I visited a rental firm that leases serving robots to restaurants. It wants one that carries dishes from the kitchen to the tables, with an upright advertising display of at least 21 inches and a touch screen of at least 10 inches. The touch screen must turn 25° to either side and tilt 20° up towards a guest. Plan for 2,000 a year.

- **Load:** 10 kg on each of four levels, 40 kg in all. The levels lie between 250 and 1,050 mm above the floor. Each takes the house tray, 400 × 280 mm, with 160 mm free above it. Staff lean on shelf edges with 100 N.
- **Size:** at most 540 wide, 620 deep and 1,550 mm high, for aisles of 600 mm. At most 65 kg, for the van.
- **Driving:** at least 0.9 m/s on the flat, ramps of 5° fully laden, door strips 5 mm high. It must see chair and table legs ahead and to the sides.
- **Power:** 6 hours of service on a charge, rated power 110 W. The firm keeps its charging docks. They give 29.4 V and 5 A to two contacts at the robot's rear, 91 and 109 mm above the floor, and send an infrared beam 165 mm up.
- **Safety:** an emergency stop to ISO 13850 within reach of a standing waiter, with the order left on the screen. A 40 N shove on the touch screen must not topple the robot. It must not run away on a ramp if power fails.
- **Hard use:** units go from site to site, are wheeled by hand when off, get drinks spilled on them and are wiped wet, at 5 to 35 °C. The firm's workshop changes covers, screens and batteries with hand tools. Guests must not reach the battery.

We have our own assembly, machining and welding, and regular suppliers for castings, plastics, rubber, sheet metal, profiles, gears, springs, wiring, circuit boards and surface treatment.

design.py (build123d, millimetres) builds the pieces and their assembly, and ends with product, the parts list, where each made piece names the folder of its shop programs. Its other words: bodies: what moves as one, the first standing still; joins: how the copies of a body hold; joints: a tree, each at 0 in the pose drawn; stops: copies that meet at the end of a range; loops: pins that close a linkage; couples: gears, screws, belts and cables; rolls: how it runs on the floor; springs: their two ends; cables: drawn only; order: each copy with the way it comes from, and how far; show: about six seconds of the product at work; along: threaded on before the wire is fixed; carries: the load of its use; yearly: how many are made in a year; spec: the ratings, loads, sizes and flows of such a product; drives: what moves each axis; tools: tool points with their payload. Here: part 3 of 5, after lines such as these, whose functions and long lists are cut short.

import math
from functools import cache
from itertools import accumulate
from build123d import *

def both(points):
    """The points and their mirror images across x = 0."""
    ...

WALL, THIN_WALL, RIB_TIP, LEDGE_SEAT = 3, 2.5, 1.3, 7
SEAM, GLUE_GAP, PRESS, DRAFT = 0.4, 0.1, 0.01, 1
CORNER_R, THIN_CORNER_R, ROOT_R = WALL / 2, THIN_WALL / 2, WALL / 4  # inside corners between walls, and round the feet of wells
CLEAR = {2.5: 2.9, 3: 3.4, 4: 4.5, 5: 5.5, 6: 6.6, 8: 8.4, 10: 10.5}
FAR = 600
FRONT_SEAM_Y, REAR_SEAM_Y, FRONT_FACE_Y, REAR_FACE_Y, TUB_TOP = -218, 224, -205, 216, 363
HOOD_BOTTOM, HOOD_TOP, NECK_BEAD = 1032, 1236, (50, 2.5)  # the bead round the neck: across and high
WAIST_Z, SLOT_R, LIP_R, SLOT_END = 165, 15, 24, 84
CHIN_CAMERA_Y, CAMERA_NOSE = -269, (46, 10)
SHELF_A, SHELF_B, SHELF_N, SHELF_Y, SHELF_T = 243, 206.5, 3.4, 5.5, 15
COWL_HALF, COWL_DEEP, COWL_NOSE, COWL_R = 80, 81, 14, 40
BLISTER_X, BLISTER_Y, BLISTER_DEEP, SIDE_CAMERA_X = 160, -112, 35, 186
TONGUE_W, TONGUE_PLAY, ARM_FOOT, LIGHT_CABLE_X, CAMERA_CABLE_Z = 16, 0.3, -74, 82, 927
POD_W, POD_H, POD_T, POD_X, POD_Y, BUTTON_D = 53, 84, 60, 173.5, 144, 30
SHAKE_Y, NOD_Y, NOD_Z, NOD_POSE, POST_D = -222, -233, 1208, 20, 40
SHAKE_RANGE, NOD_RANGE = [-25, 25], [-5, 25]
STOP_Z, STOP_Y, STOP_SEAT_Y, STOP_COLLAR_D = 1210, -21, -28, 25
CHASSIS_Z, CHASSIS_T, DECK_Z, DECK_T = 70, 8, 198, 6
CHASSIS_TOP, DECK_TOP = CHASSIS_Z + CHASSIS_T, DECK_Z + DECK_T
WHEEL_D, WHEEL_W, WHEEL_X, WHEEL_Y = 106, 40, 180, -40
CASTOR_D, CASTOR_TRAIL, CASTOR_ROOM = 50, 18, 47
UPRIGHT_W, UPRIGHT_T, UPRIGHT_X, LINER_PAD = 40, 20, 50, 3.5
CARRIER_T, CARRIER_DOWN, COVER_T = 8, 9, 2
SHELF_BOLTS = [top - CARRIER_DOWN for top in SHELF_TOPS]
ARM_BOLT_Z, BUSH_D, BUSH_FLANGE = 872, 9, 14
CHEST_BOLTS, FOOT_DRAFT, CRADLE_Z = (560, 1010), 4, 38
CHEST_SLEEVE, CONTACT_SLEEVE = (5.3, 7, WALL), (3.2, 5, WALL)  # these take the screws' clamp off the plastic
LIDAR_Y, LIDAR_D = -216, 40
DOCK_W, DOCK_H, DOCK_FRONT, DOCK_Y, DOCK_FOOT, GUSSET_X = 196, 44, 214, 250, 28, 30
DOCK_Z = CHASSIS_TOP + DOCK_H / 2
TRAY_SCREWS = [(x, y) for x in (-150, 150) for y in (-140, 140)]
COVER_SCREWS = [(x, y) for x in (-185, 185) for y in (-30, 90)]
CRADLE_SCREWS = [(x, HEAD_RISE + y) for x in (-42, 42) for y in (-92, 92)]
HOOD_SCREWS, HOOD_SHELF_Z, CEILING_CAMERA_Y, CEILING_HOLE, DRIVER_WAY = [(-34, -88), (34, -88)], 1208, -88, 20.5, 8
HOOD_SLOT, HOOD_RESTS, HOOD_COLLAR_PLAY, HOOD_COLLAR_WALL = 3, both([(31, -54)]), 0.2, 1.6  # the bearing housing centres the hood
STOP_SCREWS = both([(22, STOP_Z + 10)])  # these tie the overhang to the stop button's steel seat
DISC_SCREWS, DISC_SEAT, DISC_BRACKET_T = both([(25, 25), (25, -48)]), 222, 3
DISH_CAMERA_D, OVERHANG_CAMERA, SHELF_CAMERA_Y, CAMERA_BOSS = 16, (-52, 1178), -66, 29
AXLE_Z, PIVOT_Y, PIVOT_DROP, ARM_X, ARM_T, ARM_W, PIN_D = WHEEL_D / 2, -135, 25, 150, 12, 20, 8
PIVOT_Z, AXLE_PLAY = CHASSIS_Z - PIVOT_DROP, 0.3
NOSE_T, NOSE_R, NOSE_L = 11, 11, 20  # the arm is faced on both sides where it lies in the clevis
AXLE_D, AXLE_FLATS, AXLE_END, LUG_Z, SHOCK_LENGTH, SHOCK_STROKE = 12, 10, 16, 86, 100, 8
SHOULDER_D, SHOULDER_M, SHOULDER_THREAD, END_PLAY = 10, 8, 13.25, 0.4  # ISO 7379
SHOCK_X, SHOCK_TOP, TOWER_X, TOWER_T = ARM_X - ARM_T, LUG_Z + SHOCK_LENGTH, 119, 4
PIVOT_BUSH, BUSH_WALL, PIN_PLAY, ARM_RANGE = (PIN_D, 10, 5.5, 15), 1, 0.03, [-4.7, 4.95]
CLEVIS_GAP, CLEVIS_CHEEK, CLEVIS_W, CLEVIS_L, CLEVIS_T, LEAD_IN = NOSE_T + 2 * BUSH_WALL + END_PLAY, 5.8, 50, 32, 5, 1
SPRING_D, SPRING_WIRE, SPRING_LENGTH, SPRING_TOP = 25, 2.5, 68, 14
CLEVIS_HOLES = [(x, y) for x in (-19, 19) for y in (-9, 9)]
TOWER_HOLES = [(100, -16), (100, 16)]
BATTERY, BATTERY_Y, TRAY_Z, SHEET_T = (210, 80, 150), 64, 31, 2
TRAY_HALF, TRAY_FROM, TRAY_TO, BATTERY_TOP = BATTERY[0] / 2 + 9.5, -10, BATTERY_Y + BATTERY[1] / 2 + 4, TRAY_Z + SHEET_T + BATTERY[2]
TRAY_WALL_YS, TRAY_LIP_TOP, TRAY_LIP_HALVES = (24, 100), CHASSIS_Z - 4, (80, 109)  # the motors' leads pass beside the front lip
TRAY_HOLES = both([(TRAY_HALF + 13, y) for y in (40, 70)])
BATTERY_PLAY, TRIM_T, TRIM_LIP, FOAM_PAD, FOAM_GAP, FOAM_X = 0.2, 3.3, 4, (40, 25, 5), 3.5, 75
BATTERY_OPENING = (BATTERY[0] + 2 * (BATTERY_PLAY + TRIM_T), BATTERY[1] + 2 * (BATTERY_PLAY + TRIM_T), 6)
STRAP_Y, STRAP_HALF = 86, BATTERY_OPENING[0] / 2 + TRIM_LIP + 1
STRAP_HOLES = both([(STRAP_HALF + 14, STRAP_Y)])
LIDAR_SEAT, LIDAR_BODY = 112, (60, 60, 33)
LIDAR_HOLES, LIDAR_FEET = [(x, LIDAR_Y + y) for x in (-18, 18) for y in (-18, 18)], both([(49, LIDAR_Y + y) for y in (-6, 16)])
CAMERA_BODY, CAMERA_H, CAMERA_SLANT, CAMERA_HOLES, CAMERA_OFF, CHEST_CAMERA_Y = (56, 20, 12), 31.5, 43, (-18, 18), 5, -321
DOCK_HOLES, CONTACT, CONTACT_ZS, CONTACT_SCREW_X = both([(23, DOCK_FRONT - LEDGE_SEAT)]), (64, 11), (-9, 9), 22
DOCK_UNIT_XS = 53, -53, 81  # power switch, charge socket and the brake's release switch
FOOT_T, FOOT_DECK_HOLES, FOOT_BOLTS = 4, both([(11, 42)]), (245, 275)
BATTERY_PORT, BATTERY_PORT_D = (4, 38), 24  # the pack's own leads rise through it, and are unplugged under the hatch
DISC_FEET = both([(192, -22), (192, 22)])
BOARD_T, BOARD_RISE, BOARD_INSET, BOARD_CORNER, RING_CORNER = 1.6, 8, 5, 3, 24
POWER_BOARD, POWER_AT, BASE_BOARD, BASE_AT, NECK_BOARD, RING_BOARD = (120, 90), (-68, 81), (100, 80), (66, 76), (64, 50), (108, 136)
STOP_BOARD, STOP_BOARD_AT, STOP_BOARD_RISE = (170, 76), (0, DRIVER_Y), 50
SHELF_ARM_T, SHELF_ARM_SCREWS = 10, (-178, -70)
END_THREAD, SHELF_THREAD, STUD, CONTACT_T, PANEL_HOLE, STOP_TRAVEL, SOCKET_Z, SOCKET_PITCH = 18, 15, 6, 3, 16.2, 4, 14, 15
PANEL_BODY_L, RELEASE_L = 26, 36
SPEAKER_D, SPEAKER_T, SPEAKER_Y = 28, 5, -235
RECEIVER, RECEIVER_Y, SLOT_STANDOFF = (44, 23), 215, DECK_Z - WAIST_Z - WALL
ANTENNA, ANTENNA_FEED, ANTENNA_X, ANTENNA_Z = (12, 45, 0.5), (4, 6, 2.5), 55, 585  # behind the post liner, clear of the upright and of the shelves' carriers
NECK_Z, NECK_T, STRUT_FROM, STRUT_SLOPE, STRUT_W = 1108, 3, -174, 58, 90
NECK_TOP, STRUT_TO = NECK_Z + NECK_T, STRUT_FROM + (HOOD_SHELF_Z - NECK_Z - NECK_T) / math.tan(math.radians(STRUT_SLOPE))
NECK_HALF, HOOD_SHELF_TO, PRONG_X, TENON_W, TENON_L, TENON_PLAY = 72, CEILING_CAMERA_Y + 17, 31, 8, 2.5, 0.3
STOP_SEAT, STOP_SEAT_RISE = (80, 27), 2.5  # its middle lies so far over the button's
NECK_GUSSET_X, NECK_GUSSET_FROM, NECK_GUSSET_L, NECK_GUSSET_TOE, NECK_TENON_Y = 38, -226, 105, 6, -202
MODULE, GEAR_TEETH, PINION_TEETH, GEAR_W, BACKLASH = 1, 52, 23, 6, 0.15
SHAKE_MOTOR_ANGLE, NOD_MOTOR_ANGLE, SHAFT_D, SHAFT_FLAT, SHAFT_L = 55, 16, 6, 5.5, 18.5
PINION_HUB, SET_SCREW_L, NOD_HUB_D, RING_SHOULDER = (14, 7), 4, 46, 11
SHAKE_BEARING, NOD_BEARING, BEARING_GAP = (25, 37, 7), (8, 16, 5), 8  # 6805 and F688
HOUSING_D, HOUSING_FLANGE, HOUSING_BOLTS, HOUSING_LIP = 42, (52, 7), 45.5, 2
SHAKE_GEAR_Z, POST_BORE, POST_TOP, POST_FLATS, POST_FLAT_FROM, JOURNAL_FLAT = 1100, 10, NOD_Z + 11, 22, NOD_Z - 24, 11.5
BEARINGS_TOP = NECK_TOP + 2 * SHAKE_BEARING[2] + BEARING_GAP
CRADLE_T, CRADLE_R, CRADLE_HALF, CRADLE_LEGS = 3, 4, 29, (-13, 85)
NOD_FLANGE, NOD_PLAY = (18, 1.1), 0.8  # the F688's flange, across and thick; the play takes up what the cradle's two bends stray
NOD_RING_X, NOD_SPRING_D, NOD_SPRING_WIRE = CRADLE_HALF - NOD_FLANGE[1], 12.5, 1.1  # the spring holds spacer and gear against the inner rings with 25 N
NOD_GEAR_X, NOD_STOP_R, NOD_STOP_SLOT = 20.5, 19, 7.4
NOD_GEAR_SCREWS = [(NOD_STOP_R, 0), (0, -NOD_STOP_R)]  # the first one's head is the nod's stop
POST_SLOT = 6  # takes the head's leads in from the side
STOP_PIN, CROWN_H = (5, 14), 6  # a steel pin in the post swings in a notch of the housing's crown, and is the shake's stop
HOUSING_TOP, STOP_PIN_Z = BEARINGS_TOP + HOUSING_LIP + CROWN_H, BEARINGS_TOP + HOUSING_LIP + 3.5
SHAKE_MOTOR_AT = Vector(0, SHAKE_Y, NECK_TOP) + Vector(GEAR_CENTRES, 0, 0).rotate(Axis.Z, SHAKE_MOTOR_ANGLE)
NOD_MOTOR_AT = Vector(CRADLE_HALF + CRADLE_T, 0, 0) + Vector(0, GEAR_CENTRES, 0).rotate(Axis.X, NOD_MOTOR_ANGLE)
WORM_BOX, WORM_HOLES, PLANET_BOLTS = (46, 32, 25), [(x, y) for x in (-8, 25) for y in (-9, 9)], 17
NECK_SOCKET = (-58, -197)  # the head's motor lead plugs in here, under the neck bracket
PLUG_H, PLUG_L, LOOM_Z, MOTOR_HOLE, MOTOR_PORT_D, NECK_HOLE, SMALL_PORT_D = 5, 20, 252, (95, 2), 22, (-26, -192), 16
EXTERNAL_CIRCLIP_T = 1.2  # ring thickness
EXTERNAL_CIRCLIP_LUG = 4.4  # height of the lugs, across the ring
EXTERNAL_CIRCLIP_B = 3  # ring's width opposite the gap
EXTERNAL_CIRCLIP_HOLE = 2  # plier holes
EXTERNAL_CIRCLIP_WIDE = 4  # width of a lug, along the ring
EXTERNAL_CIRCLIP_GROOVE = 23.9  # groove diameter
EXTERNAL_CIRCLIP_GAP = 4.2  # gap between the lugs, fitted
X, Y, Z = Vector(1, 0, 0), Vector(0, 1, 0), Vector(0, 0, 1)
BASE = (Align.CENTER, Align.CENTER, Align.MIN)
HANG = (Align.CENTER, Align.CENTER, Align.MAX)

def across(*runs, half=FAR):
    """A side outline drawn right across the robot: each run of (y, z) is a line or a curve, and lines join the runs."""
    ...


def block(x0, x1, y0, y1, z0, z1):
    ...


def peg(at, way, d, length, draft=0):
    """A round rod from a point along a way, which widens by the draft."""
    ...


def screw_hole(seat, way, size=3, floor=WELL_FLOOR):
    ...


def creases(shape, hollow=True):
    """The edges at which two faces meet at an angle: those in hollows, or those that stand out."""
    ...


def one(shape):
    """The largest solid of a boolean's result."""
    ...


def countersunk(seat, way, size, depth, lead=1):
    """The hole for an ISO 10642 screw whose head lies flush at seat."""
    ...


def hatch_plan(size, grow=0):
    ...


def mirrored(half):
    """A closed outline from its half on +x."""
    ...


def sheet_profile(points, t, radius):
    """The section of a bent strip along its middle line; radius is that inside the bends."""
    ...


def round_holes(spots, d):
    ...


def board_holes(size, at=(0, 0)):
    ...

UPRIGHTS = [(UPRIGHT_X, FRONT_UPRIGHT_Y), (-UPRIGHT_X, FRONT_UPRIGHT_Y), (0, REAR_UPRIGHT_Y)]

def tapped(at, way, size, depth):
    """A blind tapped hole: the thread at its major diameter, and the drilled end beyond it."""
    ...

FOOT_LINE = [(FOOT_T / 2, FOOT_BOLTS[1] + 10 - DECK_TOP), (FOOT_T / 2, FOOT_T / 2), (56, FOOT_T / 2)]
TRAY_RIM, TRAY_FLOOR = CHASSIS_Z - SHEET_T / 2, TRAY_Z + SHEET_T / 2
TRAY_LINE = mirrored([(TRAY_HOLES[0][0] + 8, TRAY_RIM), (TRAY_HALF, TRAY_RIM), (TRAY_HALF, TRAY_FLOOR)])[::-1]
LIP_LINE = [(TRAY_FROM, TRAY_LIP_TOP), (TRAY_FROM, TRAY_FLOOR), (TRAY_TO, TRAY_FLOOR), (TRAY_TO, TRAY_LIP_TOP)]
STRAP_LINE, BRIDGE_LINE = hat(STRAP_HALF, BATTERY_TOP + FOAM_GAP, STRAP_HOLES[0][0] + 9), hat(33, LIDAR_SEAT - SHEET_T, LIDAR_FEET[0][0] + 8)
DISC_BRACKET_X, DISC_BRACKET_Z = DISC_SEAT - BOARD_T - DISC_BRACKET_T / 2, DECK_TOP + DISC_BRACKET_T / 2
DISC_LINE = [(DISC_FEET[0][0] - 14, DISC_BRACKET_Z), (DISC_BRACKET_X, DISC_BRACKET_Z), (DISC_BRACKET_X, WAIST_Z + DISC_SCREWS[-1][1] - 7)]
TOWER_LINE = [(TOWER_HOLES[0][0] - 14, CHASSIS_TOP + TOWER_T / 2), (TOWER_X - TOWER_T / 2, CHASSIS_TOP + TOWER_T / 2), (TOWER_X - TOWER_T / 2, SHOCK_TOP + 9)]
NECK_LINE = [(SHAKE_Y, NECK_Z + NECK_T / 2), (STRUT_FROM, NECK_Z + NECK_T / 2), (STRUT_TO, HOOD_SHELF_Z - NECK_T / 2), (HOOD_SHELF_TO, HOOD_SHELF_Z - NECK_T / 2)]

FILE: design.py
CRADLE_LINE = mirrored([(CRADLE_HALF + CRADLE_T / 2, CRADLE_LEGS[0]), (CRADLE_HALF + CRADLE_T / 2, CRADLE_Z - CRADLE_T / 2)])


def make_upright_foot():
    with BuildPart() as foot:
        extrude(Plane.YZ * sheet_profile(FOOT_LINE, FOOT_T, FOOT_T), amount=UPRIGHT_W / 2, both=True)
        add([peg((0, -1, z - DECK_TOP), Y, CLEAR[5], FOOT_T + 2) for z in FOOT_BOLTS], mode=Mode.SUBTRACT)
        extrude(round_holes(FOOT_DECK_HOLES, CLEAR[5]), amount=FOOT_T, mode=Mode.SUBTRACT)
    return foot.part


def make_battery_tray():
    """A pan under the whole pack: it hangs by its end walls, and has a lip in front and behind."""
    bend, (start, end) = 1.5 * SHEET_T, TRAY_WALL_YS
    lips = [[*LIP_LINE[:2], (BATTERY_Y, TRAY_FLOOR)], [(BATTERY_Y, TRAY_FLOOR), *LIP_LINE[2:]]]
    with BuildPart() as tray:
        add(block(bend - TRAY_HALF, TRAY_HALF - bend, TRAY_FROM + bend, TRAY_TO - bend, TRAY_Z, TRAY_Z + SHEET_T))
        extrude(Plane.XZ.offset(-start) * sheet_profile(TRAY_LINE, SHEET_T, SHEET_T), amount=end - start, dir=Y)
        for line, half in zip(lips, TRAY_LIP_HALVES):
            extrude(Plane.YZ * sheet_profile(line, SHEET_T, SHEET_T), amount=half, both=True)
        extrude(round_holes(TRAY_HOLES, CLEAR[4]), amount=CHASSIS_Z, mode=Mode.SUBTRACT)
    return tray.part


def make_battery_strap():
    with BuildPart() as strap:
        extrude(Plane.XZ.offset(-STRAP_Y) * sheet_profile(STRAP_LINE, SHEET_T, SHEET_T), amount=15, both=True)
        extrude(round_holes(STRAP_HOLES, CLEAR[4]), amount=CHASSIS_TOP + SHEET_T, mode=Mode.SUBTRACT)
    return strap.part


CHIN_CAMERA_HOLES = [(x, CHIN_CAMERA_Y + CAMERA_OFF) for x in CAMERA_HOLES]


def make_lidar_bridge():
    with BuildPart() as bridge:
        extrude(Plane.XZ.offset(-LIDAR_Y - 5) * sheet_profile(BRIDGE_LINE, SHEET_T, SHEET_T), amount=20, both=True)
        with BuildSketch(Plane.XY.offset(LIDAR_SEAT)):  # tongue for the chin camera
            with Locations((0, LIDAR_Y - 35)):
                Rectangle(54, 40)
        extrude(amount=-SHEET_T)
        extrude(round_holes(LIDAR_FEET, CLEAR[4]), amount=CHASSIS_TOP + SHEET_T, mode=Mode.SUBTRACT)
        extrude(round_holes(LIDAR_HOLES + CHIN_CAMERA_HOLES, CLEAR[3]), amount=LIDAR_SEAT, mode=Mode.SUBTRACT)
    return bridge.part


def make_disc_bracket():
    with BuildPart() as bracket:
        extrude(Plane.XZ * sheet_profile(DISC_LINE, DISC_BRACKET_T, DISC_BRACKET_T), amount=33, both=True)
        extrude(round_holes(DISC_FEET, CLEAR[4]), amount=DECK_TOP + DISC_BRACKET_T, mode=Mode.SUBTRACT)
        add([peg((DISC_BRACKET_X - DISC_BRACKET_T, y, WAIST_Z + z), X, CLEAR[3], 2 * DISC_BRACKET_T) for y, z in DISC_SCREWS], mode=Mode.SUBTRACT)
    return bracket.part


def dock_body(wall=0):
    with BuildPart() as body:
        with BuildSketch(Plane.XZ.offset(-DOCK_FRONT + bool(wall))):
            with Locations((0, DOCK_Z)):
                RectangleRounded(DOCK_W - 2 * wall, DOCK_H - 2 * wall, 8 - wall)
        extrude(amount=DOCK_FRONT - bool(wall) - DOCK_Y + wall, taper=DRAFT)
    return body.part


CONTACT_SPOTS = [(x, DOCK_Z + z) for z in CONTACT_ZS for x in (-CONTACT_SCREW_X, CONTACT_SCREW_X)]


def dock_rib(x, z, width, height, root):
    """A bar from the dock block's toe back to y = root, where it has this section."""
    less = 2 * (root - DOCK_FRONT + DOCK_FOOT) * math.tan(math.radians(DRAFT / 2))
    return Solid.make_loft([Wire.make_rect(width - off, height - off, Plane((x, y, z), X, Y)) for y, off in ((DOCK_FRONT - DOCK_FOOT, less), (root, 0))], True)


def dock_block_moulding():
    low, high = CHASSIS_TOP + WALL / 2, CHASSIS_TOP + DOCK_H - WALL / 2
    slope = across([(DOCK_FRONT - DOCK_FOOT + 1, low), (DOCK_Y, low)], [(DOCK_Y, high), (DOCK_FRONT, high)])
    with BuildPart() as dock:
        add(dock_body())
        add(dock_body(WALL), mode=Mode.SUBTRACT)
        add(dock_rib(0, low, 2 * (GUSSET_X + WALL), WALL - 0.05, DOCK_FRONT))
        add([one(dock_rib(x, DOCK_Z, THIN_WALL, 2 * DOCK_H, DOCK_Y - 1) & slope) for x in (GUSSET_X, -GUSSET_X)])
        fillet([edge for edge in creases(dock.part) if (edge @ 0.5).Y > DOCK_FRONT + 1], CORNER_R)
        add([peg((x, DOCK_Y + 1, z), -Y, CONTACT_SLEEVE[1] + GLUE_GAP, WALL + 2) for x, z in CONTACT_SPOTS], mode=Mode.SUBTRACT)
        add([peg((x, DOCK_Y + 1, DOCK_Z), -Y, PANEL_HOLE, 5) for x in DOCK_UNIT_XS], mode=Mode.SUBTRACT)  # 16 mm panel holes
    return dock.part


def make_dock_block():
    with BuildPart() as dock:
        add(dock_block_moulding())
        add([screw_hole((x, y, CHASSIS_TOP), Z, 4, WALL) for x, y in DOCK_HOLES], mode=Mode.SUBTRACT)
    return dock.part


def make_dock_contact():
    with BuildPart() as strip:
        with BuildSketch():
            SlotOverall(*CONTACT)
        extrude(amount=CONTACT_T)
        add([countersunk((x, 0, CONTACT_T), -Z, 3, CONTACT_T) for x in (-CONTACT_SCREW_X, CONTACT_SCREW_X)], mode=Mode.SUBTRACT)
    return strip.part


# Suspension

def clevis_section(stock=0):
    """With stock, as it is extruded: the gap is milled."""
    inner, outer, top, floor = CLEVIS_GAP / 2, CLEVIS_GAP / 2 + CLEVIS_CHEEK, PIVOT_DROP, PIVOT_DROP - CLEVIS_T - stock
    mouth = [(inner + LEAD_IN, -NOSE_R), (inner - stock, LEAD_IN + stock - NOSE_R)]
    with BuildSketch() as section:
        Polygon(*mirrored([(CLEVIS_W / 2, top), (CLEVIS_W / 2, top - CLEVIS_T), (outer, top - CLEVIS_T), (outer, -NOSE_R), *mouth, (inner - stock, floor)])[::-1], align=None)
        fillet([corner for corner in section.vertices() if abs(corner.X) > outer - 1], 0.8)
    return section.sketch


def make_clevis():
    with BuildPart() as clevis:
        extrude(Plane.XZ * clevis_section(), amount=CLEVIS_L / 2, both=True)
        extrude(round_holes(CLEVIS_HOLES, CLEAR[5]), amount=PIVOT_DROP, mode=Mode.SUBTRACT)
        add(peg((-CLEVIS_W, 0, 0), X, PIN_D, 2 * CLEVIS_W), mode=Mode.SUBTRACT)
    return clevis.part


def swing_arm_plan():
    """The pivot is the origin, x runs rearward and y up."""
    reach, axle, lug = WHEEL_Y - PIVOT_Y, AXLE_Z - PIVOT_Z, LUG_Z - PIVOT_Z
    with BuildSketch() as side:
        SlotCenterPoint((reach / 2, axle), (0, 0), ARM_W)
        Circle(NOSE_R)
        with Locations((reach, (axle + lug) / 2 - 1)):
            RectangleRounded(26, lug - axle + 24, 5)
        add(Pos(reach, axle) * axle_section(AXLE_PLAY), mode=Mode.SUBTRACT)
        with Locations((reach, axle)):  # an open dropout: the motor goes in from below, with its nut on its lead
            Rectangle(AXLE_FLATS + AXLE_PLAY, 2 * AXLE_D, align=(Align.CENTER, Align.MAX), mode=Mode.SUBTRACT)
        add(round_holes([(reach, lug)], SHOULDER_M), mode=Mode.SUBTRACT)
    return side.sketch


def make_swing_arm():
    with BuildPart() as arm:
        extrude(swing_arm_plan(), amount=ARM_T / 2, both=True)
        add([block(-NOSE_L, NOSE_L, -ARM_W, ARM_W, way * NOSE_T / 2, way * ARM_T) for way in (1, -1)], mode=Mode.SUBTRACT)
        Hole(PIVOT_BUSH[1] / 2)
        chamfer([edge for edge in arm.edges(Select.LAST).filter_by(GeomType.CIRCLE) if edge.is_closed], BUSH_WALL)  # room for the bend under each bush's flange
    return arm.part


def axle_section(play=0):
    with BuildSketch() as section:
        Circle((AXLE_D + play) / 2)
        Rectangle(AXLE_FLATS + play, 2 * AXLE_D, mode=Mode.INTERSECT)
    return section.sketch


def make_shock_tower():
    with BuildPart() as tower:
        extrude(Plane.XZ * sheet_profile(TOWER_LINE, TOWER_T, TOWER_T), amount=26, both=True)
        extrude(round_holes(TOWER_HOLES, CLEAR[5]), amount=CHASSIS_TOP + TOWER_T, mode=Mode.SUBTRACT)
        add(peg((TOWER_X, 0, SHOCK_TOP), -X, CLEAR[SHOULDER_M], TOWER_T), mode=Mode.SUBTRACT)
    return tower.part


def turned(points):
    """A solid of revolution about z, from its outline as radius and z."""
    with BuildPart() as solid:
        with BuildSketch(Plane.XZ):
            Polygon(*points, align=None)
        revolve(axis=Axis.Z)
    return solid.part


def pin_outline(grip):
    """A headed pin, with the groove of a DIN 6799 clip 6 behind the grip."""
    r, end = (PIN_D - PIN_PLAY) / 2, -grip - 4
    return [(0, 2), (5.5, 2), (5.5, 0), (r, 0), (r, -grip), (3, -grip), (3, -grip - 0.8), (r, -grip - 0.8), (r, end + 0.6), (r - 0.6, end), (0, end)]


PIVOT_GRIP, NOD_GRIP = CLEVIS_GAP + 2 * CLEVIS_CHEEK + END_PLAY, 2 * (NOD_RING_X + NOD_BEARING[2]) + NOD_PLAY


def make_pivot_pin():
    return turned(pin_outline(PIVOT_GRIP))


# Shelves' frames

CARRIER_OUTLINE = [(66, -196), (160, -176), (205, -130), (228, -40), (228, 40), (205, 130), (160, 176), (66, 196)]
SIDE_CAMERA_SPOTS = both([(SIDE_CAMERA_X - CAMERA_OFF, BLISTER_Y + y) for y in CAMERA_HOLES])
SHELF_ARM_SPOTS = both([(UPRIGHT_X, y) for y in SHELF_ARM_SCREWS])
TONGUES = [(UPRIGHT_X, -SHELF_B), (-UPRIGHT_X, -SHELF_B), (0, SHELF_B - TONGUE_PLAY)]


def carrier_plan():
    with BuildSketch() as plan:
        Polygon(*mirrored(CARRIER_OUTLINE), align=None)
        fillet(plan.vertices(), 20)
        with Locations(*[(x, y - math.copysign(10, y)) for x, y in TONGUES]):
            Rectangle(TONGUE_W, 20)
        chamfer([corner for corner in plan.vertices() if abs(corner.Y) > SHELF_B - 1], 1)  # lead-in between the bushes
        with GridLocations(2 * UPRIGHT_X, 172, 3, 2):
            RectangleRounded(76, 148, 12, mode=Mode.SUBTRACT)
        with Locations(*both([(186, 30)])):
            RectangleRounded(48, 92, 12, mode=Mode.SUBTRACT)
    return plan.sketch


def make_shelf_carrier():
    with BuildPart() as carrier:
        extrude(carrier_plan(), amount=CARRIER_T / 2, both=True)
        extrude(round_holes(TRAY_SCREWS + COVER_SCREWS, 3), amount=CARRIER_T, both=True, mode=Mode.SUBTRACT)
        add([countersunk((x, y, CARRIER_T / 2), -Z, 3, CARRIER_T) for x, y in SIDE_CAMERA_SPOTS], mode=Mode.SUBTRACT)
        add([countersunk((x, y, CARRIER_T / 2), -Z, 5, CARRIER_T) for x, y in SHELF_ARM_SPOTS], mode=Mode.SUBTRACT)
        add([tapped((x, y, 0), Y * -math.copysign(1, y), 5, SHELF_THREAD) for x, y in TONGUES], mode=Mode.SUBTRACT)
    return carrier.part


ARM_DROP = SHELF_BOLTS[2] - CARRIER_T / 2 - ARM_BOLT_Z

def shelf_arm_plan():
    """The cantilever under the top shelf; its top edge is y = 0."""
    radius, foot = COWL_R + 4, -ARM_DROP - 8
    centre = (-SHELF_B + COWL_NOSE + 2 + COWL_R, foot + 1)
    with BuildSketch() as plan:
        with BuildLine():
            Polyline((centre[0], centre[1] + radius), (-80, -25), (-42, -13), (-42, 0), (-SHELF_B, 0), (-SHELF_B, centre[1]), (centre[0] - radius, centre[1]))
            CenterArc(centre, radius, 90, 90)
        make_face()
        add(round_holes([(BLISTER_Y, -12)], 11), mode=Mode.SUBTRACT)  # the side camera's cable
    return plan.sketch


def make_shelf_arm():
    with BuildPart() as arm:
        extrude(shelf_arm_plan(), amount=SHELF_ARM_T / 2, both=True)
        add([tapped((y, 0, 0), -Y, 5, 10) for y in SHELF_ARM_SCREWS], mode=Mode.SUBTRACT)
        add(peg((-SHELF_B, -ARM_DROP, 0), X, 5, 20), mode=Mode.SUBTRACT)
    return arm.part


def bush_outline():
    flange = -FRONT_FACE_Y - SHELF_B + SHELF_Y
    return [(CLEAR[5] / 2, flange), (BUSH_FLANGE / 2, flange), (BUSH_FLANGE / 2, 0), (BUSH_D / 2, 0), (BUSH_D / 2, 0.4 - LINER_PAD), (BUSH_D / 2 - 0.4, -LINER_PAD), (CLEAR[5] / 2, -LINER_PAD)]


def make_shelf_bush():
    return turned(bush_outline())


# Neck

STRUT_PLACE = Location((0, (STRUT_FROM + STRUT_TO) / 2, (NECK_TOP + HOOD_SHELF_Z - NECK_T) / 2), (STRUT_SLOPE, 0, 0)) * Pos(0, 0, NECK_T / 2)
HOUSING_SPOTS = [(HOUSING_BOLTS / 2 * math.cos(a), HOUSING_BOLTS / 2 * math.sin(a)) for a in map(math.radians, (0, 120, 240))]
SHAKE_MOTOR_SPOTS = [(SHAKE_MOTOR_AT.X + x, SHAKE_MOTOR_AT.Y) for x in (-PLANET_BOLTS / 2, PLANET_BOLTS / 2)]
CEILING_SPOTS = both([(11, CEILING_CAMERA_Y)])
STRUT_CORNER, SEAT_BACK = STRUT_FROM - NECK_T / 2 * math.tan(math.radians(STRUT_SLOPE / 2)), STOP_SEAT_Y - NECK_T


def make_neck_bracket():
    """Its base carries the shake's drive, its strut the neck board, and its shelf the hood; two prongs reach on to the stop button's seat."""
    prong = [(STRUT_W / 2, HOOD_SHELF_TO), (PRONG_X + 7, SEAT_BACK), (PRONG_X - 7, SEAT_BACK), (PRONG_X - 7, HOOD_SHELF_TO)]
    with BuildPart() as bracket:
        extrude(Plane.YZ * sheet_profile(NECK_LINE, NECK_T, NECK_T), amount=STRUT_W / 2, both=True)
        with BuildSketch(Plane.XY.offset(NECK_Z)):
            Polygon(*mirrored([(22, SHAKE_Y - 26), (34, SHAKE_Y - 7), (NECK_HALF, SHAKE_Y - 7), (NECK_HALF, SHAKE_Y + 33), (NECK_HALF - 6, SHAKE_Y + 39), (STRUT_W / 2, SHAKE_Y + 39)]), align=None)
        extrude(amount=NECK_T)
        with BuildSketch(Plane.XY.offset(HOOD_SHELF_Z)):
            Polygon(*prong, align=None)
            with Locations((PRONG_X, SEAT_BACK)):
                Rectangle(TENON_W, TENON_L, align=(Align.CENTER, Align.MIN))
            mirror(about=Plane.YZ)
        extrude(amount=-NECK_T)
        with BuildSketch(Plane.XY.offset(NECK_Z)):
            add(round_holes(UPRIGHTS[:2], CLEAR[6]))
            add(round_holes([(0, SHAKE_Y)], SHAKE_BEARING[1] - 4))
            add(round_holes([tuple(SHAKE_MOTOR_AT)[:2]], 12.2))
            add(round_holes(SHAKE_MOTOR_SPOTS, CLEAR[2.5]))
            add(round_holes([NECK_HOLE], SMALL_PORT_D))  # the cable to the neck board
            add(round_holes([NECK_SOCKET], PANEL_HOLE))  # 16 mm panel hole
            with Locations(*both([(NECK_GUSSET_X, NECK_TENON_Y)])):
                Rectangle(NECK_T + TENON_PLAY, TENON_W + TENON_PLAY)
        extrude(amount=NECK_T, mode=Mode.SUBTRACT)
        add([countersunk((x, SHAKE_Y + y, NECK_Z), Z, 3, NECK_T) for x, y in HOUSING_SPOTS], mode=Mode.SUBTRACT)
        extrude(STRUT_PLACE * round_holes(board_holes(NECK_BOARD), 3), amount=-NECK_T, mode=Mode.SUBTRACT)
        with BuildSketch(Plane.XY.offset(HOOD_SHELF_Z)):
            add(round_holes(CEILING_SPOTS, CLEAR[3]))
            with Locations(*HOOD_SCREWS):
                SlotCenterToCenter(HOOD_SLOT, CLEAR[3], rotation=90)
        extrude(amount=-NECK_T, mode=Mode.SUBTRACT)
    return bracket.part


def make_neck_gusset():
    """It sets the strut's angle and carries its moment. The origin is the inner corner of the bracket's bend; x runs rearward and y up."""
    front, up, out = NECK_GUSSET_FROM - STRUT_CORNER, X.rotate(Axis.Z, STRUT_SLOPE), Y.rotate(Axis.Z, STRUT_SLOPE)
    with BuildPart() as gusset:
        with BuildSketch():
            Polygon((front, 0), (-NECK_GUSSET_TOE, 0), up * NECK_GUSSET_TOE, up * NECK_GUSSET_L, up * NECK_GUSSET_L + out * NECK_GUSSET_TOE, (front, NECK_GUSSET_TOE), align=None)
            with Locations((NECK_TENON_Y - STRUT_CORNER, 0)):
                Rectangle(TENON_W, TENON_L, align=(Align.CENTER, Align.MAX))
        extrude(amount=NECK_T / 2, both=True)
    return gusset.part


def make_stop_seat():
    """The button's middle is the origin, and the seat's face z = 0; y runs down."""
    with BuildPart() as seat:
        with BuildSketch():
            with Locations((0, -STOP_SEAT_RISE)):
                RectangleRounded(*STOP_SEAT, 6)
            Circle(PANEL_HOLE / 2, mode=Mode.SUBTRACT)  # 16 mm panel hole
            add(round_holes([(x, STOP_Z - z) for x, z in STOP_SCREWS], 3), mode=Mode.SUBTRACT)
            with Locations(*both([(PRONG_X, STOP_Z - HOOD_SHELF_Z + NECK_T / 2)])):
                Rectangle(TENON_W + TENON_PLAY, NECK_T + TENON_PLAY, mode=Mode.SUBTRACT)
        extrude(amount=-NECK_T)
    return seat.part


def housing_outline():
    seat, top, crown, (flange, thick) = SHAKE_BEARING[1] / 2, BEARINGS_TOP - NECK_TOP, HOUSING_TOP - NECK_TOP, HOUSING_FLANGE
    return [(seat + 0.5, 0), (flange / 2, 0), (flange / 2, thick), (HOUSING_D / 2, thick), (HOUSING_D / 2, crown - LEAD_IN), (HOUSING_D / 2 - LEAD_IN, crown),
            (seat - 2, crown), (seat - 2, top), (seat, top), (seat, 0.5)]


def notch_flank(side, reach):
    """A point on a flank of the notch, which the stop pin meets a degree past the range."""
    return Vector(side * STOP_PIN[0] / 2, -reach).rotate(Axis.Z, side * (SHAKE_RANGE[1] + 1))


def make_neck_housing():
    with BuildPart() as housing:
        add(turned(housing_outline()))
        with BuildSketch(Plane.XY.offset(HOUSING_TOP - NECK_TOP)):
            Polygon(notch_flank(1, 0), notch_flank(-1, 0), notch_flank(-1, HOUSING_D), notch_flank(1, HOUSING_D), align=None)
        extrude(amount=-CROWN_H, mode=Mode.SUBTRACT)
        add([peg((x, y, 0), Z, 3, HOUSING_FLANGE[1]) for x, y in HOUSING_SPOTS], mode=Mode.SUBTRACT)
    return housing.part


def ring_outline(bore, outside, length):
    return [(bore / 2, 0), (outside / 2, 0), (outside / 2, length), (bore / 2, length)]


BEARING_SPACER = SHAKE_BEARING[1] - 4, SHAKE_BEARING[1] - 0.2, BEARING_GAP  # bore, outside and length
NOD_SPACER, NOD_SPRING_SEAT = (PIN_D + 0.2, 10, NOD_RING_X - POST_FLATS / 2 - NOD_PLAY), (14, 1, 2.5)  # the seat: across, and from where to where
NOD_SPRING_L = NOD_RING_X - POST_FLATS / 2 - NOD_SPRING_SEAT[2]


def make_bearing_spacer():
    return turned(ring_outline(*BEARING_SPACER))


def nod_spacer_outline():
    """Its nose, at z = 0, bears on the inner ring alone, and has a lead-in; the spring sits over its sleeve."""
    (bore, sleeve, length), (seat, start, end), nose = NOD_SPACER, NOD_SPRING_SEAT, RING_SHOULDER / 2
    return [(bore / 2, 0), (nose - 0.5, 0), (nose - 0.5 + start, start), (seat / 2, start), (seat / 2, end), (sleeve / 2, end), (sleeve / 2, length - 0.4), (sleeve / 2 - 0.4, length), (bore / 2, length)]


def make_nod_spacer():
    return turned(nod_spacer_outline())


POST_BOTTOM, GROOVE_W, GROOVE_D = SHAKE_GEAR_Z - 4, 1.3, EXTERNAL_CIRCLIP_GROOVE  # DIN 471 groove for 25


def post_outline():
    r, big, clip = (SHAKE_BEARING[0] - PIN_PLAY) / 2, POST_D / 2, SHAKE_GEAR_Z - GROOVE_W  # a slip fit: the head lifts out once the circlip is off
    return [(POST_BORE / 2, POST_BOTTOM), (r - 0.6, POST_BOTTOM), (r, POST_BOTTOM + 0.6), (r, clip), (GROOVE_D / 2, clip), (GROOVE_D / 2, SHAKE_GEAR_Z), (r, SHAKE_GEAR_Z),
            (r, BEARINGS_TOP), (r + 1.5, BEARINGS_TOP), (r + 1.5, HOUSING_TOP + 1), (big, HOUSING_TOP + 1), (big, POST_TOP - 2), (big - 2, POST_TOP), (POST_BORE / 2, POST_TOP)]


def make_neck_post():
    with BuildPart() as post:
        add(turned(post_outline()))
        add([block(side * POST_FLATS / 2, side * POST_D, -POST_D, POST_D, POST_FLAT_FROM, POST_TOP) for side in (1, -1)], mode=Mode.SUBTRACT)
        add([block(side * JOURNAL_FLAT, side * POST_D, -POST_D, POST_D, POST_BOTTOM, NECK_TOP - 1) for side in (1, -1)], mode=Mode.SUBTRACT)
        add(block(-POST_SLOT / 2, POST_SLOT / 2, 0, POST_D, POST_BOTTOM, POST_TOP), mode=Mode.SUBTRACT)
        add(peg((-POST_D, NOD_Y - SHAKE_Y, NOD_Z), X, PIN_D, 2 * POST_D), mode=Mode.SUBTRACT)
        add(peg((0, 0, STOP_PIN_Z), -Y, STOP_PIN[0] - 2 * PRESS, POST_D), mode=Mode.SUBTRACT)
        rear, low = ((POST_FLATS / 2, NOD_Y - SHAKE_Y + y, NOD_Z + z) for y, z in NOD_GEAR_SCREWS)
        add([peg(rear, -X, 4, POST_FLATS / 2), tapped(low, -X, 4, 11)], mode=Mode.SUBTRACT)
    return post.part


def make_nod_pin():
    return turned(pin_outline(NOD_GRIP))


def teeth(count):
    """The outline of an involute gear of 20 degrees, with a tooth on +x."""
    pitch = MODULE * count / 2
    base, root, tip = pitch * math.cos(math.radians(20)), pitch - 1.25 * MODULE, pitch + MODULE
    involute = lambda r: math.tan(math.acos(min(base / r, 1))) - math.acos(min(base / r, 1))
    half = lambda r: (math.pi * MODULE / 2 - BACKLASH) / (2 * pitch) + involute(pitch) - involute(r)
    spot = lambda r, a: Vector(r * math.cos(a), r * math.sin(a))
    edges = []
    for k in range(count):
        a, step = 2 * math.pi * k / count, 2 * math.pi / count
        up, down = ([spot(r, a + way * half(r)) for r in (root, pitch - 0.2 * MODULE, tip)] for way in (-1, 1))
        edges += [Edge.make_three_point_arc(*up), Edge.make_line(up[2], down[2]), Edge.make_three_point_arc(*down[::-1]), Edge.make_line(down[0], spot(root, a + step - half(root)))]
    return Face(Wire(edges))


def make_shake_gear():
    hub = NECK_TOP - SHAKE_GEAR_Z - END_PLAY / 2
    with BuildPart() as gear:
        extrude(teeth(GEAR_TEETH).rotate(Axis.Z, SHAKE_MOTOR_ANGLE), amount=GEAR_W, dir=Z)
        add(peg((0, 0, WALL), Z, MODULE * GEAR_TEETH - 6, GEAR_W, DRAFT), mode=Mode.SUBTRACT)
        add(peg((0, 0, hub), -Z, SHAKE_BEARING[0] + 4, hub - 1, DRAFT))
        add(peg((0, 0, -1), Z, SHAKE_BEARING[0] + 0.1, hub + 2) & block(-JOURNAL_FLAT - 0.05, JOURNAL_FLAT + 0.05, -FAR, FAR, -1, FAR), mode=Mode.SUBTRACT)
        add(peg((0, 0, hub - 4), Z, SHAKE_BEARING[0] + 0.1, 5, DRAFT), mode=Mode.SUBTRACT)
    return gear.part


NOD_HUB_L, NOD_NOSE = NOD_GEAR_X - POST_FLATS / 2, NOD_RING_X - NOD_GEAR_X
NOD_GEAR_TURN = NOD_MOTOR_ANGLE + 90 - NOD_POSE  # a tooth points at the pinion
NOD_GEAR_HOLES = [tuple(Vector(spot).rotate(Axis.Z, -NOD_GEAR_TURN))[:2] for spot in NOD_GEAR_SCREWS]


def make_nod_gear():
    with BuildPart() as gear:
        extrude(teeth(GEAR_TEETH), amount=GEAR_W, dir=Z)
        Cylinder(NOD_HUB_D / 2, NOD_HUB_L, align=HANG)
        Cylinder(RING_SHOULDER / 2, NOD_NOSE, align=BASE)
        add(peg((0, 0, NOD_NOSE), -Z, PIN_D, NOD_NOSE + NOD_HUB_L), mode=Mode.SUBTRACT)
        add(screw_hole((*NOD_GEAR_HOLES[0], GEAR_W), -Z, 4, GEAR_W + NOD_HUB_L), mode=Mode.SUBTRACT)
        add(countersunk((*NOD_GEAR_HOLES[1], GEAR_W), -Z, 4, GEAR_W + NOD_HUB_L), mode=Mode.SUBTRACT)
    return gear.part


def d_section(play=0):
    """A 6 mm motor shaft, with its flat toward -x."""
    with BuildSketch() as section:
        Circle((SHAFT_D + play) / 2)
        with Locations((SHAFT_D / 2 - SHAFT_FLAT - play / 2, 0)):
            Rectangle(SHAFT_D, SHAFT_D, align=(Align.MAX, Align.CENTER), mode=Mode.SUBTRACT)
    return section.sketch


SET_SCREW_AT = Vector(-PINION_HUB[0] / 2, 0, GEAR_W + PINION_HUB[1] / 2)


def make_pinion():
    length = GEAR_W + PINION_HUB[1]
    with BuildPart() as pinion:
        extrude(teeth(PINION_TEETH), amount=GEAR_W, dir=Z)
        Cylinder(PINION_HUB[0] / 2, length, align=BASE)
        extrude(d_section(PIN_PLAY), amount=length, mode=Mode.SUBTRACT)
        add(peg(SET_SCREW_AT, X, 3, PINION_HUB[0] / 2), mode=Mode.SUBTRACT)
    return pinion.part


WORM_SPOTS = [(NOD_MOTOR_AT.Y + u, NOD_MOTOR_AT.Z + v) for u, v in WORM_HOLES]


def stop_arc(width):
    """The way of the nod's stop screw, on the cradle's left leg."""
    with BuildSketch(Plane.YZ.offset(CRADLE_HALF)) as way:
        with BuildLine(mode=Mode.PRIVATE) as middle:
            CenterArc((0, 0), NOD_STOP_R, NOD_POSE - 90 - NOD_RANGE[1], NOD_RANGE[1] - NOD_RANGE[0])
        SlotArc(middle.edge(), width)
    return way.sketch


def make_head_cradle():
    low, high = CRADLE_SCREWS[0][1], CRADLE_SCREWS[1][1]
    with BuildPart() as cradle:
        extrude(Plane.XZ.offset(-CRADLE_LEGS[0]) * sheet_profile(CRADLE_LINE, CRADLE_T, CRADLE_R), amount=CRADLE_LEGS[1] - CRADLE_LEGS[0], dir=Y)
        with BuildSketch(Plane.XY.offset(CRADLE_Z)):  # spine and cross bars
            with Locations((0, (low + high) / 2)):
                Rectangle(2 * (CRADLE_HALF - CRADLE_R - CRADLE_T), high - low)
            with Locations((0, low), (0, high)):
                SlotOverall(2 * (CRADLE_SCREWS[-1][0] + 7), 14)
            add(round_holes(CRADLE_SCREWS, CLEAR[3]), mode=Mode.SUBTRACT)
        extrude(amount=-CRADLE_T)
        extrude(stop_arc(NOD_STOP_SLOT + 8), amount=CRADLE_T, dir=X)
        extrude(stop_arc(NOD_STOP_SLOT), amount=CRADLE_T, dir=X, mode=Mode.SUBTRACT)
        add(peg((-FAR, 0, 0), X, NOD_BEARING[1] - PRESS, 2 * FAR), mode=Mode.SUBTRACT)
        add(peg(NOD_MOTOR_AT, -X, 10.5, CRADLE_T), mode=Mode.SUBTRACT)
        add([peg((NOD_MOTOR_AT.X, y, z), -X, CLEAR[3], CRADLE_T) for y, z in WORM_SPOTS], mode=Mode.SUBTRACT)
        add([peg((-NOD_MOTOR_AT.X, y, z), X, 7, CRADLE_T) for y, z in WORM_SPOTS], mode=Mode.SUBTRACT)  # for the driver
    return cradle.part


# Circuit boards

def bare_board(size, holes, corner=BOARD_CORNER):
    with BuildPart() as board:
        with BuildSketch():
            RectangleRounded(*size, corner)
            add(round_holes(holes, 3.2), mode=Mode.SUBTRACT)
        extrude(amount=BOARD_T)
    return board.part


def make_power_board():
    return bare_board(POWER_BOARD, board_holes(POWER_BOARD))


def make_base_board():
    return bare_board(BASE_BOARD, board_holes(BASE_BOARD))


def make_stop_board():
    return bare_board(STOP_BOARD, board_holes(STOP_BOARD))


def make_neck_board():
    return bare_board(NECK_BOARD, board_holes(NECK_BOARD))


def make_ring_board():
    return bare_board(RING_BOARD, DISC_SCREWS, RING_CORNER)


# Bought parts

def make_screw(kind, d, length):
    """ISO 4762, ISO 7380, ISO 10642, ISO 4026 or a pan-head thread-forming screw; the shank points to -z."""
    r = d / 2
    tip = [(r, 0.8 * d - length), (0.1 * d, -length)] if kind == "TAPPING" else [(r, 0.12 * d - length), (r - 0.12 * d, -length)]
    head = {"ISO4762": [(0, d), (0.75 * d + 0.1, d), (0.75 * d + 0.5, 0.9 * d), (0.75 * d + 0.5, 0), (r, 0)],
            "ISO7380": [(0, 0.55 * d), (0.4 * d, 0.55 * d), (0.75 * d, 0.36 * d), (0.95 * d, 0.08 * d), (0.95 * d, 0), (r, 0)],
            "ISO10642": [(0, 0), (1.12 * d, 0), (r, -0.62 * d)],
            "ISO4026": [(0, 0), (r, 0)],
            "TAPPING": [(0, 0.83 * d), (0.62 * d, 0.83 * d), (0.95 * d, 0.48 * d), (0.95 * d, 0), (r, 0)]}[kind]
    with BuildPart() as screw:
        add(turned([*head, *tip, (0, -length)]))
        with BuildSketch(Plane.XY.offset(head[0][1])):
            if kind == "TAPPING":
                Rectangle(d, 0.2 * d)
                Rectangle(0.2 * d, d)
            else:
                RegularPolygon({"ISO4762": 0.4, "ISO4026": 0.25}.get(kind, 0.31) * d, 6, major_radius=False)
        extrude(amount=-0.4 * d, mode=Mode.SUBTRACT)
    return screw.part


def make_nut(d, flats, height):
    with BuildPart() as nut:
        with BuildSketch():
            RegularPolygon(flats / 2, 6, major_radius=False)
            Circle(d / 2, mode=Mode.SUBTRACT)
        extrude(amount=height)
    return nut.part


def make_lock_nut(d):
    """ISO 7040."""
    flats, hexagon, height = {3: (5.5, 2.4, 4), 8: (13, 6.8, 9.2), 10: (16, 8.4, 11.4), 12: (18, 10.8, 14.4)}[d]
    with BuildPart() as nut:
        add(make_nut(d, flats, hexagon))
        add(turned([(d / 2, hexagon), (0.47 * flats, hexagon), (0.47 * flats, height - 0.07 * flats), (0.4 * flats, height), (d / 2, height)]))
    return nut.part


def make_ring(bore, outside, length):
    """A washer, a spacer sleeve, or a coil spring as it is fitted."""
    return turned(ring_outline(bore, outside, length))


def make_dowel(d, length):
    return turned([(0, 0), (d / 2 - 0.2, 0), (d / 2, 0.8), (d / 2, length - 0.4), (d / 2 - 0.4, length), (0, length)])


def make_standoff(d, flats, length):
    """Male and female; the stud points to -z."""
    with BuildPart() as standoff:
        with BuildSketch():
            RegularPolygon(flats / 2, 6, major_radius=False)
        extrude(amount=length)
        Cylinder(d / 2, STUD, align=HANG)
        add(peg((0, 0, length), -Z, d, min(length - 2, 12)), mode=Mode.SUBTRACT)
    return standoff.part


def make_shoulder_screw(length):
    shoulder, tip = (SHOULDER_D - PIN_PLAY) / 2, -length - SHOULDER_THREAD
    with BuildPart() as screw:
        add(turned([(0, 7), (8, 7), (8, 0), (shoulder, 0), (shoulder, -length), (SHOULDER_M / 2, -length), (SHOULDER_M / 2, tip), (0, tip)]))
        with BuildSketch(Plane.XY.offset(7)):
            RegularPolygon(2.5, 6, major_radius=False)
        extrude(amount=-4.2, mode=Mode.SUBTRACT)
    return screw.part


def make_clip(groove, outside, thick, mouth):
    with BuildPart() as clip:
        with BuildSketch():
            Circle(outside / 2)
            Circle(groove / 2, mode=Mode.SUBTRACT)
            Rectangle(mouth, outside, align=(Align.CENTER, Align.MIN), mode=Mode.SUBTRACT)
        extrude(amount=thick)
    return clip.part


def make_external_circlip_ring():
    inner = EXTERNAL_CIRCLIP_GROOVE / 2  # it sits on the groove's floor
    across = EXTERNAL_CIRCLIP_GAP / 2 + EXTERNAL_CIRCLIP_WIDE / 2  # from the middle to a plier hole
    with BuildPart() as ring:
        with BuildSketch() as flat:
            with Locations((0, 0.2 * EXTERNAL_CIRCLIP_B)):
                Circle(inner + 0.8 * EXTERNAL_CIRCLIP_B)  # off centre: the ring thins towards its lugs
            with Locations((-across, -0.6 * inner), (across, -0.6 * inner)):
                Rectangle(EXTERNAL_CIRCLIP_WIDE, inner + EXTERNAL_CIRCLIP_LUG, align=(Align.CENTER, Align.MAX))
            Circle(inner + EXTERNAL_CIRCLIP_LUG, mode=Mode.INTERSECT)
            Circle(inner, mode=Mode.SUBTRACT)
            Rectangle(EXTERNAL_CIRCLIP_GAP, inner + 2 * EXTERNAL_CIRCLIP_LUG, align=(Align.CENTER, Align.MAX), mode=Mode.SUBTRACT)
            fillet(flat.vertices(), 0.15 * EXTERNAL_CIRCLIP_B)
            down = math.sqrt((inner + EXTERNAL_CIRCLIP_LUG - EXTERNAL_CIRCLIP_HOLE) ** 2 - across**2)
            with Locations((-across, -down), (across, -down)):
                Circle(EXTERNAL_CIRCLIP_HOLE / 2, mode=Mode.SUBTRACT)  # for the pliers
        extrude(amount=EXTERNAL_CIRCLIP_T)
    return ring.part


def make_flanged_bush(bore, outside, length, flange):
    r, bend, end = outside / 2 + 2 * PRESS, 0.6 * BUSH_WALL, BUSH_WALL - length
    return turned([(bore / 2, BUSH_WALL), (flange / 2, BUSH_WALL), (flange / 2, 0), (r + bend, 0), (r, -bend), (r, end), (bore / 2, end)])


def make_inner_ring(bore, outside, width):
    return turned(ring_outline(bore, bore + 0.32 * (outside - bore), width))


def make_outer_ring(bore, outside, width, flange=None):
    shield, race, r = bore / 2 + 0.16 * (outside - bore) + 0.1, outside / 2 - 0.16 * (outside - bore), outside / 2
    rim = [(flange[0] / 2, 0), (flange[0] / 2, flange[1]), (r, flange[1])] if flange else [(r, 0)]
    return turned([(shield, 0.3), (race, 0.3), (race, 0), *rim, (r, width), (race, width), (race, width - 0.3), (shield, width - 0.3)])


def make_castor_stem():
    return turned([(0, 22), (5, 22), (5, 0), (13, 0), (16, -3), (16, -5), (4, -5), (4, -11.2), (6, -11.2), (6, -13), (0, -13)])


def make_castor_fork():
    axle = (CASTOR_TRAIL, CASTOR_D / 2 - CHASSIS_Z)
    with BuildPart() as fork:
        with BuildSketch(Plane.YZ):
            Polygon((-14, -9), (-14, -15), (axle[0] - 8, axle[1] - 3), (axle[0], axle[1] - 8), (axle[0] + 8, axle[1] - 3), (14, -15), (14, -9), align=None)
        extrude(amount=18.5, both=True)
        add(block(-16.5, 16.5, -FAR, FAR, -FAR, -11), mode=Mode.SUBTRACT)
        add(peg((0, 0, -5), -Z, 32, 4))
        add(peg((-20.5, *axle), X, 6, 41))
        add(peg((0, 0, 0), -Z, 8.2, 12), mode=Mode.SUBTRACT)
    return fork.part


def make_castor_wheel():
    r = CASTOR_D / 2
    half = [(3.1, 16.3), (6, 16.3), (6, 13), (r - 8, 13), (r - 8, 15), (r - 3, 15), (r - 1, 14), (r, 12)]
    return turned([*[(x, -z) for x, z in half], *half[::-1]])


def make_hub_stator():
    """The axle points to -z, with its flats in the swing arm."""
    shoulder = ARM_X + ARM_T / 2 - WHEEL_X
    with BuildPart() as stator:
        add(turned([(0, 14), (36, 14), (36, -14), (8.5, -14), (8.5, shoulder), (0, shoulder)]))
        extrude(Pos(0, 0, shoulder) * axle_section(), amount=-ARM_T - AXLE_END)
    return stator.part


def make_hub_wheel():
    r, w = WHEEL_D / 2, WHEEL_W / 2
    side = [(r - 22, w), (r - 21, w - 1), (r - 14, w - 1), (r - 13, w), (r - 4, w), (r - 1, w - 2), (r, w - 6)]
    grooves = [point for at in (r - 29, r - 36) for point in ((at + 1.5, w), (at + 1, w - 1), (at - 1, w - 1), (at - 1.5, w))]  # rings in the outer side
    with BuildPart() as wheel:
        add(turned([(0, 14.2), (36.5, 14.2), (36.5, -14.2), (8.55, -14.2), (8.55, -w), *[(x, -z) for x, z in side], *side[::-1], *grooves, (12, w), (11, w - 1), (0, w - 1)]))
        with BuildSketch(Plane.XY.offset(w), Plane.XY.offset(12 - w)):  # tread
            with PolarLocations(r, 30):
                Rectangle(5, 3)
        extrude(amount=-12, mode=Mode.SUBTRACT)
        with BuildSketch(Plane.XY.offset(2 - w)):  # the side cover's screws
            with PolarLocations(r - 27, 6):
                Circle(2.5)
        extrude(amount=-2, mode=Mode.SUBTRACT)
    return wheel.part


def shock_eye(z, x0, x1):
    return peg((x0, 0, z), X, 18, x1 - x0).cut(peg((x0, 0, z), X, SHOULDER_D + 0.05, x1 - x0))


def make_shock_body():
    """The upper eye is the origin; with its spacer it reaches to the tower at -x."""
    top, low = -32 + SHOCK_STROKE, -38 - SHOCK_STROKE
    with BuildPart() as body:
        add(turned([(0, -6), (5, -6), (5, 4 - SPRING_TOP), (SPRING_D / 2, 4 - SPRING_TOP), (SPRING_D / 2, -SPRING_TOP), (8, -SPRING_TOP), (8, -58), (3.05, -58), (3.05, low), (6.05, low), (6.05, top), (0, top)]))
        add(shock_eye(0, TOWER_X - SHOCK_X + GLUE_GAP, ARM_T / 2 - GLUE_GAP))
    return body.part


def make_shock_rod():
    seat = -SPRING_TOP - SPRING_LENGTH
    with BuildPart() as rod:
        add(turned([(0, -32), (6, -32), (6, -38), (3, -38), (3, seat), (SPRING_D / 2, seat), (SPRING_D / 2, seat - 4), (5, seat - 4), (5, 6 - SHOCK_LENGTH), (0, 6 - SHOCK_LENGTH)]))
        add(shock_eye(-SHOCK_LENGTH, GLUE_GAP - ARM_T / 2, ARM_T / 2 - GLUE_GAP))
    return rod.part


def make_shock_spring():
    return turned(ring_outline(SPRING_D - 2 * SPRING_WIRE, SPRING_D, SPRING_LENGTH))


def make_battery():
    with BuildPart() as pack:
        Box(*BATTERY, align=BASE)
        fillet(pack.edges(), 4)
        with Locations((BATTERY_PORT[0], BATTERY_PORT[1] - BATTERY_Y, BATTERY[2])):  # the gland of its two leads
            Box(18, 12, 4, align=BASE)
    return pack.part


def make_battery_trim():
    """A rubber edge guard in the chassis plate's opening, with a lip above and a bead below."""
    with BuildPart() as trim:
        for grow, z, height in ((0.8, -1.5, 1.5), (0, 0, CHASSIS_T), (TRIM_LIP, CHASSIS_T, 1.5)):
            extrude(Pos(0, 0, z) * hatch_plan(BATTERY_OPENING, grow), amount=height)
        extrude(hatch_plan(BATTERY_OPENING, -TRIM_T), amount=2 * CHASSIS_T, both=True, mode=Mode.SUBTRACT)
        chamfer(trim.faces().sort_by(Axis.Z)[0].inner_wires()[0].edges(), 1)
    return trim.part


def make_battery_pad():
    with BuildPart() as foam:
        Box(*FOAM_PAD, align=HANG)
    return foam.part


def make_module(size, holes, flange):
    """A finned metal case on a flange, with a row of sockets at its +y side and one at its -y side."""
    with BuildPart() as case:
        Box(*size, align=BASE)
        with BuildSketch():
            RectangleRounded(*flange, 4)
            add(round_holes(holes, CLEAR[4]), mode=Mode.SUBTRACT)
        extrude(amount=SHEET_T)
        with BuildSketch(Plane.XY.offset(size[2])):
            with GridLocations(8, 0, int(size[0] // 8) - 1, 1):
                Rectangle(5, size[1])
        extrude(amount=-7, mode=Mode.SUBTRACT)
        with Locations((0, size[1] / 2, SOCKET_Z), (0, -size[1] / 2, SOCKET_Z)):
            with GridLocations(SOCKET_PITCH, 0, 7, 1):
                Box(11, 2, 8, mode=Mode.SUBTRACT)
    return case.part


def make_lidar():
    with BuildPart() as lidar:
        Box(*LIDAR_BODY, align=BASE)
        fillet(lidar.edges().filter_by(Axis.Z), 8)
        Cylinder(LIDAR_D / 2, WAIST_Z + SLOT_R - 1 - LIDAR_SEAT, align=BASE)
        extrude(Pos(0, -LIDAR_Y) * round_holes(LIDAR_HOLES, 3), amount=6, mode=Mode.SUBTRACT)
    return lidar.part


def camera_threads(x):
    """The mouths of a stereo camera's tapped holes, in its base and in its back, and the ways that they run."""
    return [((x, CAMERA_OFF, 0), Z), ((x, CAMERA_OFF + CAMERA_BODY[1] / 2, CAMERA_BODY[2] / 2), -Y)]


def make_stereo_camera():
    """It stands on z = 0; its window slants down toward -y."""
    window = Plane((0, 0, CAMERA_H), X, Z.rotate(Axis.X, CAMERA_SLANT))
    with BuildPart() as camera:
        with Locations((0, CAMERA_OFF)):
            Box(*CAMERA_BODY, align=BASE)
        with BuildSketch():
            SlotOverall(*CAMERA_NOSE)
        extrude(amount=CAMERA_H + 10)
        split(bisect_by=window, keep=Keep.BOTTOM)
        extrude(window * round_holes([(-15, 0), (0, 0), (15, 0)], 6), amount=-0.8, mode=Mode.SUBTRACT)  # lenses and projector
        add([peg(mouth, way, 3, 6) for x in CAMERA_HOLES for mouth, way in camera_threads(x)], mode=Mode.SUBTRACT)
    return camera.part


def make_dish_camera():
    r = DISH_CAMERA_D / 2 - 0.05
    return turned([(0, 0.8), (4, 0.8), (5, 0), (r - 1, 0), (r, 1), (r, 17), (0, 17)])


def make_ceiling_camera():
    with BuildPart() as camera:
        Box(30, 24, 14, align=BASE)
        add(turned([(0, 14), (10, 14), (10, HOOD_TOP - HOOD_SHELF_Z), (7, HOOD_TOP - HOOD_SHELF_Z), (6, HOOD_TOP - HOOD_SHELF_Z - 1), (0, HOOD_TOP - HOOD_SHELF_Z - 1)]))
        extrude(Pos(0, -CEILING_CAMERA_Y) * round_holes(CEILING_SPOTS, 3), amount=6, mode=Mode.SUBTRACT)
    return camera.part


def make_dock_receiver():
    with BuildPart() as receiver:
        with BuildSketch():
            RectangleRounded(*RECEIVER, 6)
        extrude(amount=2 * SLOT_R - SEAM)
    return receiver.part


def make_antenna():
    """A flexible printed dipole, with its adhesive side on z = 0; its lead is soldered to the feed in the middle."""
    with BuildPart() as antenna:
        with BuildSketch():
            RectangleRounded(*ANTENNA[:2], 1)
        extrude(amount=ANTENNA[2])
        Box(*ANTENNA_FEED, align=BASE)
    return antenna.part


def make_speaker():
    r = SPEAKER_D / 2
    return turned([(0, 1.5), (r - 3, 0.5), (r - 2, 0), (r, 0), (r, 2), (r - 5, 3), (7, 3), (7, SPEAKER_T), (0, SPEAKER_T)])


def make_panel(size, driver, tapped=()):
    """An LCD that hangs under z = 0, with its driver board and any M4 holes behind."""
    with BuildPart() as panel:
        Box(*size, align=HANG)
        with Locations((0, driver[3], -size[2])):
            Box(*driver[:3], align=HANG)
        for x, y in tapped:
            add(peg((x, y, -size[2]), Z, 4, 6), mode=Mode.SUBTRACT)
    return panel.part


def make_guest_button():
    return turned([(0, 0), (BUTTON_D / 2 - 2, -0.3), (BUTTON_D / 2, -1.3), (BUTTON_D / 2, -9), (0, -9)])


def make_panel_body(bore, collar=20, rise=0):
    """The body of a 16 mm switch or socket; the panel's face is z = 0."""
    head = [(0, -6), (bore / 2, -6), (bore / 2, 3), (collar / 2 - 1, 3), (collar / 2, 2)]
    return turned([*[(r, z + rise) for r, z in head], (collar / 2, 0), (8, 0), (8, -10), (7.5, -10), (7.5, -PANEL_BODY_L), (0, -PANEL_BODY_L)])


def make_stop_head():
    return turned([(0, 18), (11.5, 18), (12.5, 17), (12.5, 13), (10, 9), (7, 7), (5.95, 7), (5.95, STOP_TRAVEL - 6), (0, STOP_TRAVEL - 6)])


def make_push_switch(length):
    return turned([(0, 3.5), (6, 3.5), (6, 3), (9, 3), (10, 2), (10, 0), (8, 0), (8, -10), (7.5, -10), (7.5, -length), (0, -length)])


def make_grommet(hole, panel):
    """A push-in grommet, with a flange above and a tapered bead below."""
    r, lip = hole / 2, 1.5
    return turned([(r - 2, -lip), (r - 0.3, -lip), (r + 0.8, -0.4), (r + 0.8, 0), (r, 0), (r, panel), (r + lip, panel), (r + lip, panel + lip), (r - 2, panel + lip)])


def make_shake_motor():
    """A 22 mm planetary gear motor, with its slip clutch and angle sensor in the output flange; the shaft points to +z."""
    with BuildPart() as motor:
        add(turned([(3.05, 2), (6, 2), (6, 0), (11, 0), (11, -5), (10.5, -5), (10.5, -6), (11, -6), (11, -26), (10.6, -26), (10.6, -50), (0, -50), (0, -4), (3.05, -4)]))
        extrude(round_holes(both([(PLANET_BOLTS / 2, 0)]), 2.5), amount=-4, mode=Mode.SUBTRACT)
    return motor.part


def make_motor_shaft():
    with BuildPart() as shaft:
        extrude(d_section(), amount=SHAFT_L)
        add(peg((0, 0, -4), Z, SHAFT_D, 7))
    return shaft.part

def make_nod_motor():
    """A worm gear motor; the shaft points to +z, the can to +x."""
    middle = sum(x for x, _ in WORM_HOLES) / 4
    with BuildPart() as motor:
        with Locations((middle, 0)):
            Box(*WORM_BOX, align=HANG)
        fillet(motor.edges().filter_by(Axis.Z), 3)
        Cylinder(5, 0.8, align=BASE)
        add(peg((middle + WORM_BOX[0] / 2, 0, -WORM_BOX[2] / 2), X, 24.4, 31))
        add(peg((0, 0, -WORM_BOX[2]), -Z, 24, 8))  # slip clutch and angle sensor, on the output shaft's far end
        add(peg((0, 0, -4), Z, SHAFT_D + 0.1, 6), mode=Mode.SUBTRACT)
        extrude(round_holes(WORM_HOLES, 3), amount=-5, mode=Mode.SUBTRACT)
    return motor.part


# Where the pieces lie. Of a pair, copy 1 is on +x, the robot's left.

SIDES = (1, -1)


def facing(point, way, x=None):
    """A place whose z axis points along way."""
    return Plane(origin=Vector(point), x_dir=x, z_dir=way).location


def pointing(way, points, z=None, frame=Location()):
    """The places of screws that point along way; z completes points that lie in a level."""
    return [frame * facing(point if z is None else (*point, z), -way) for point in points]


def level(points, z, frame=Location()):
    return [frame * Pos(x, y, z) for x, y in points]
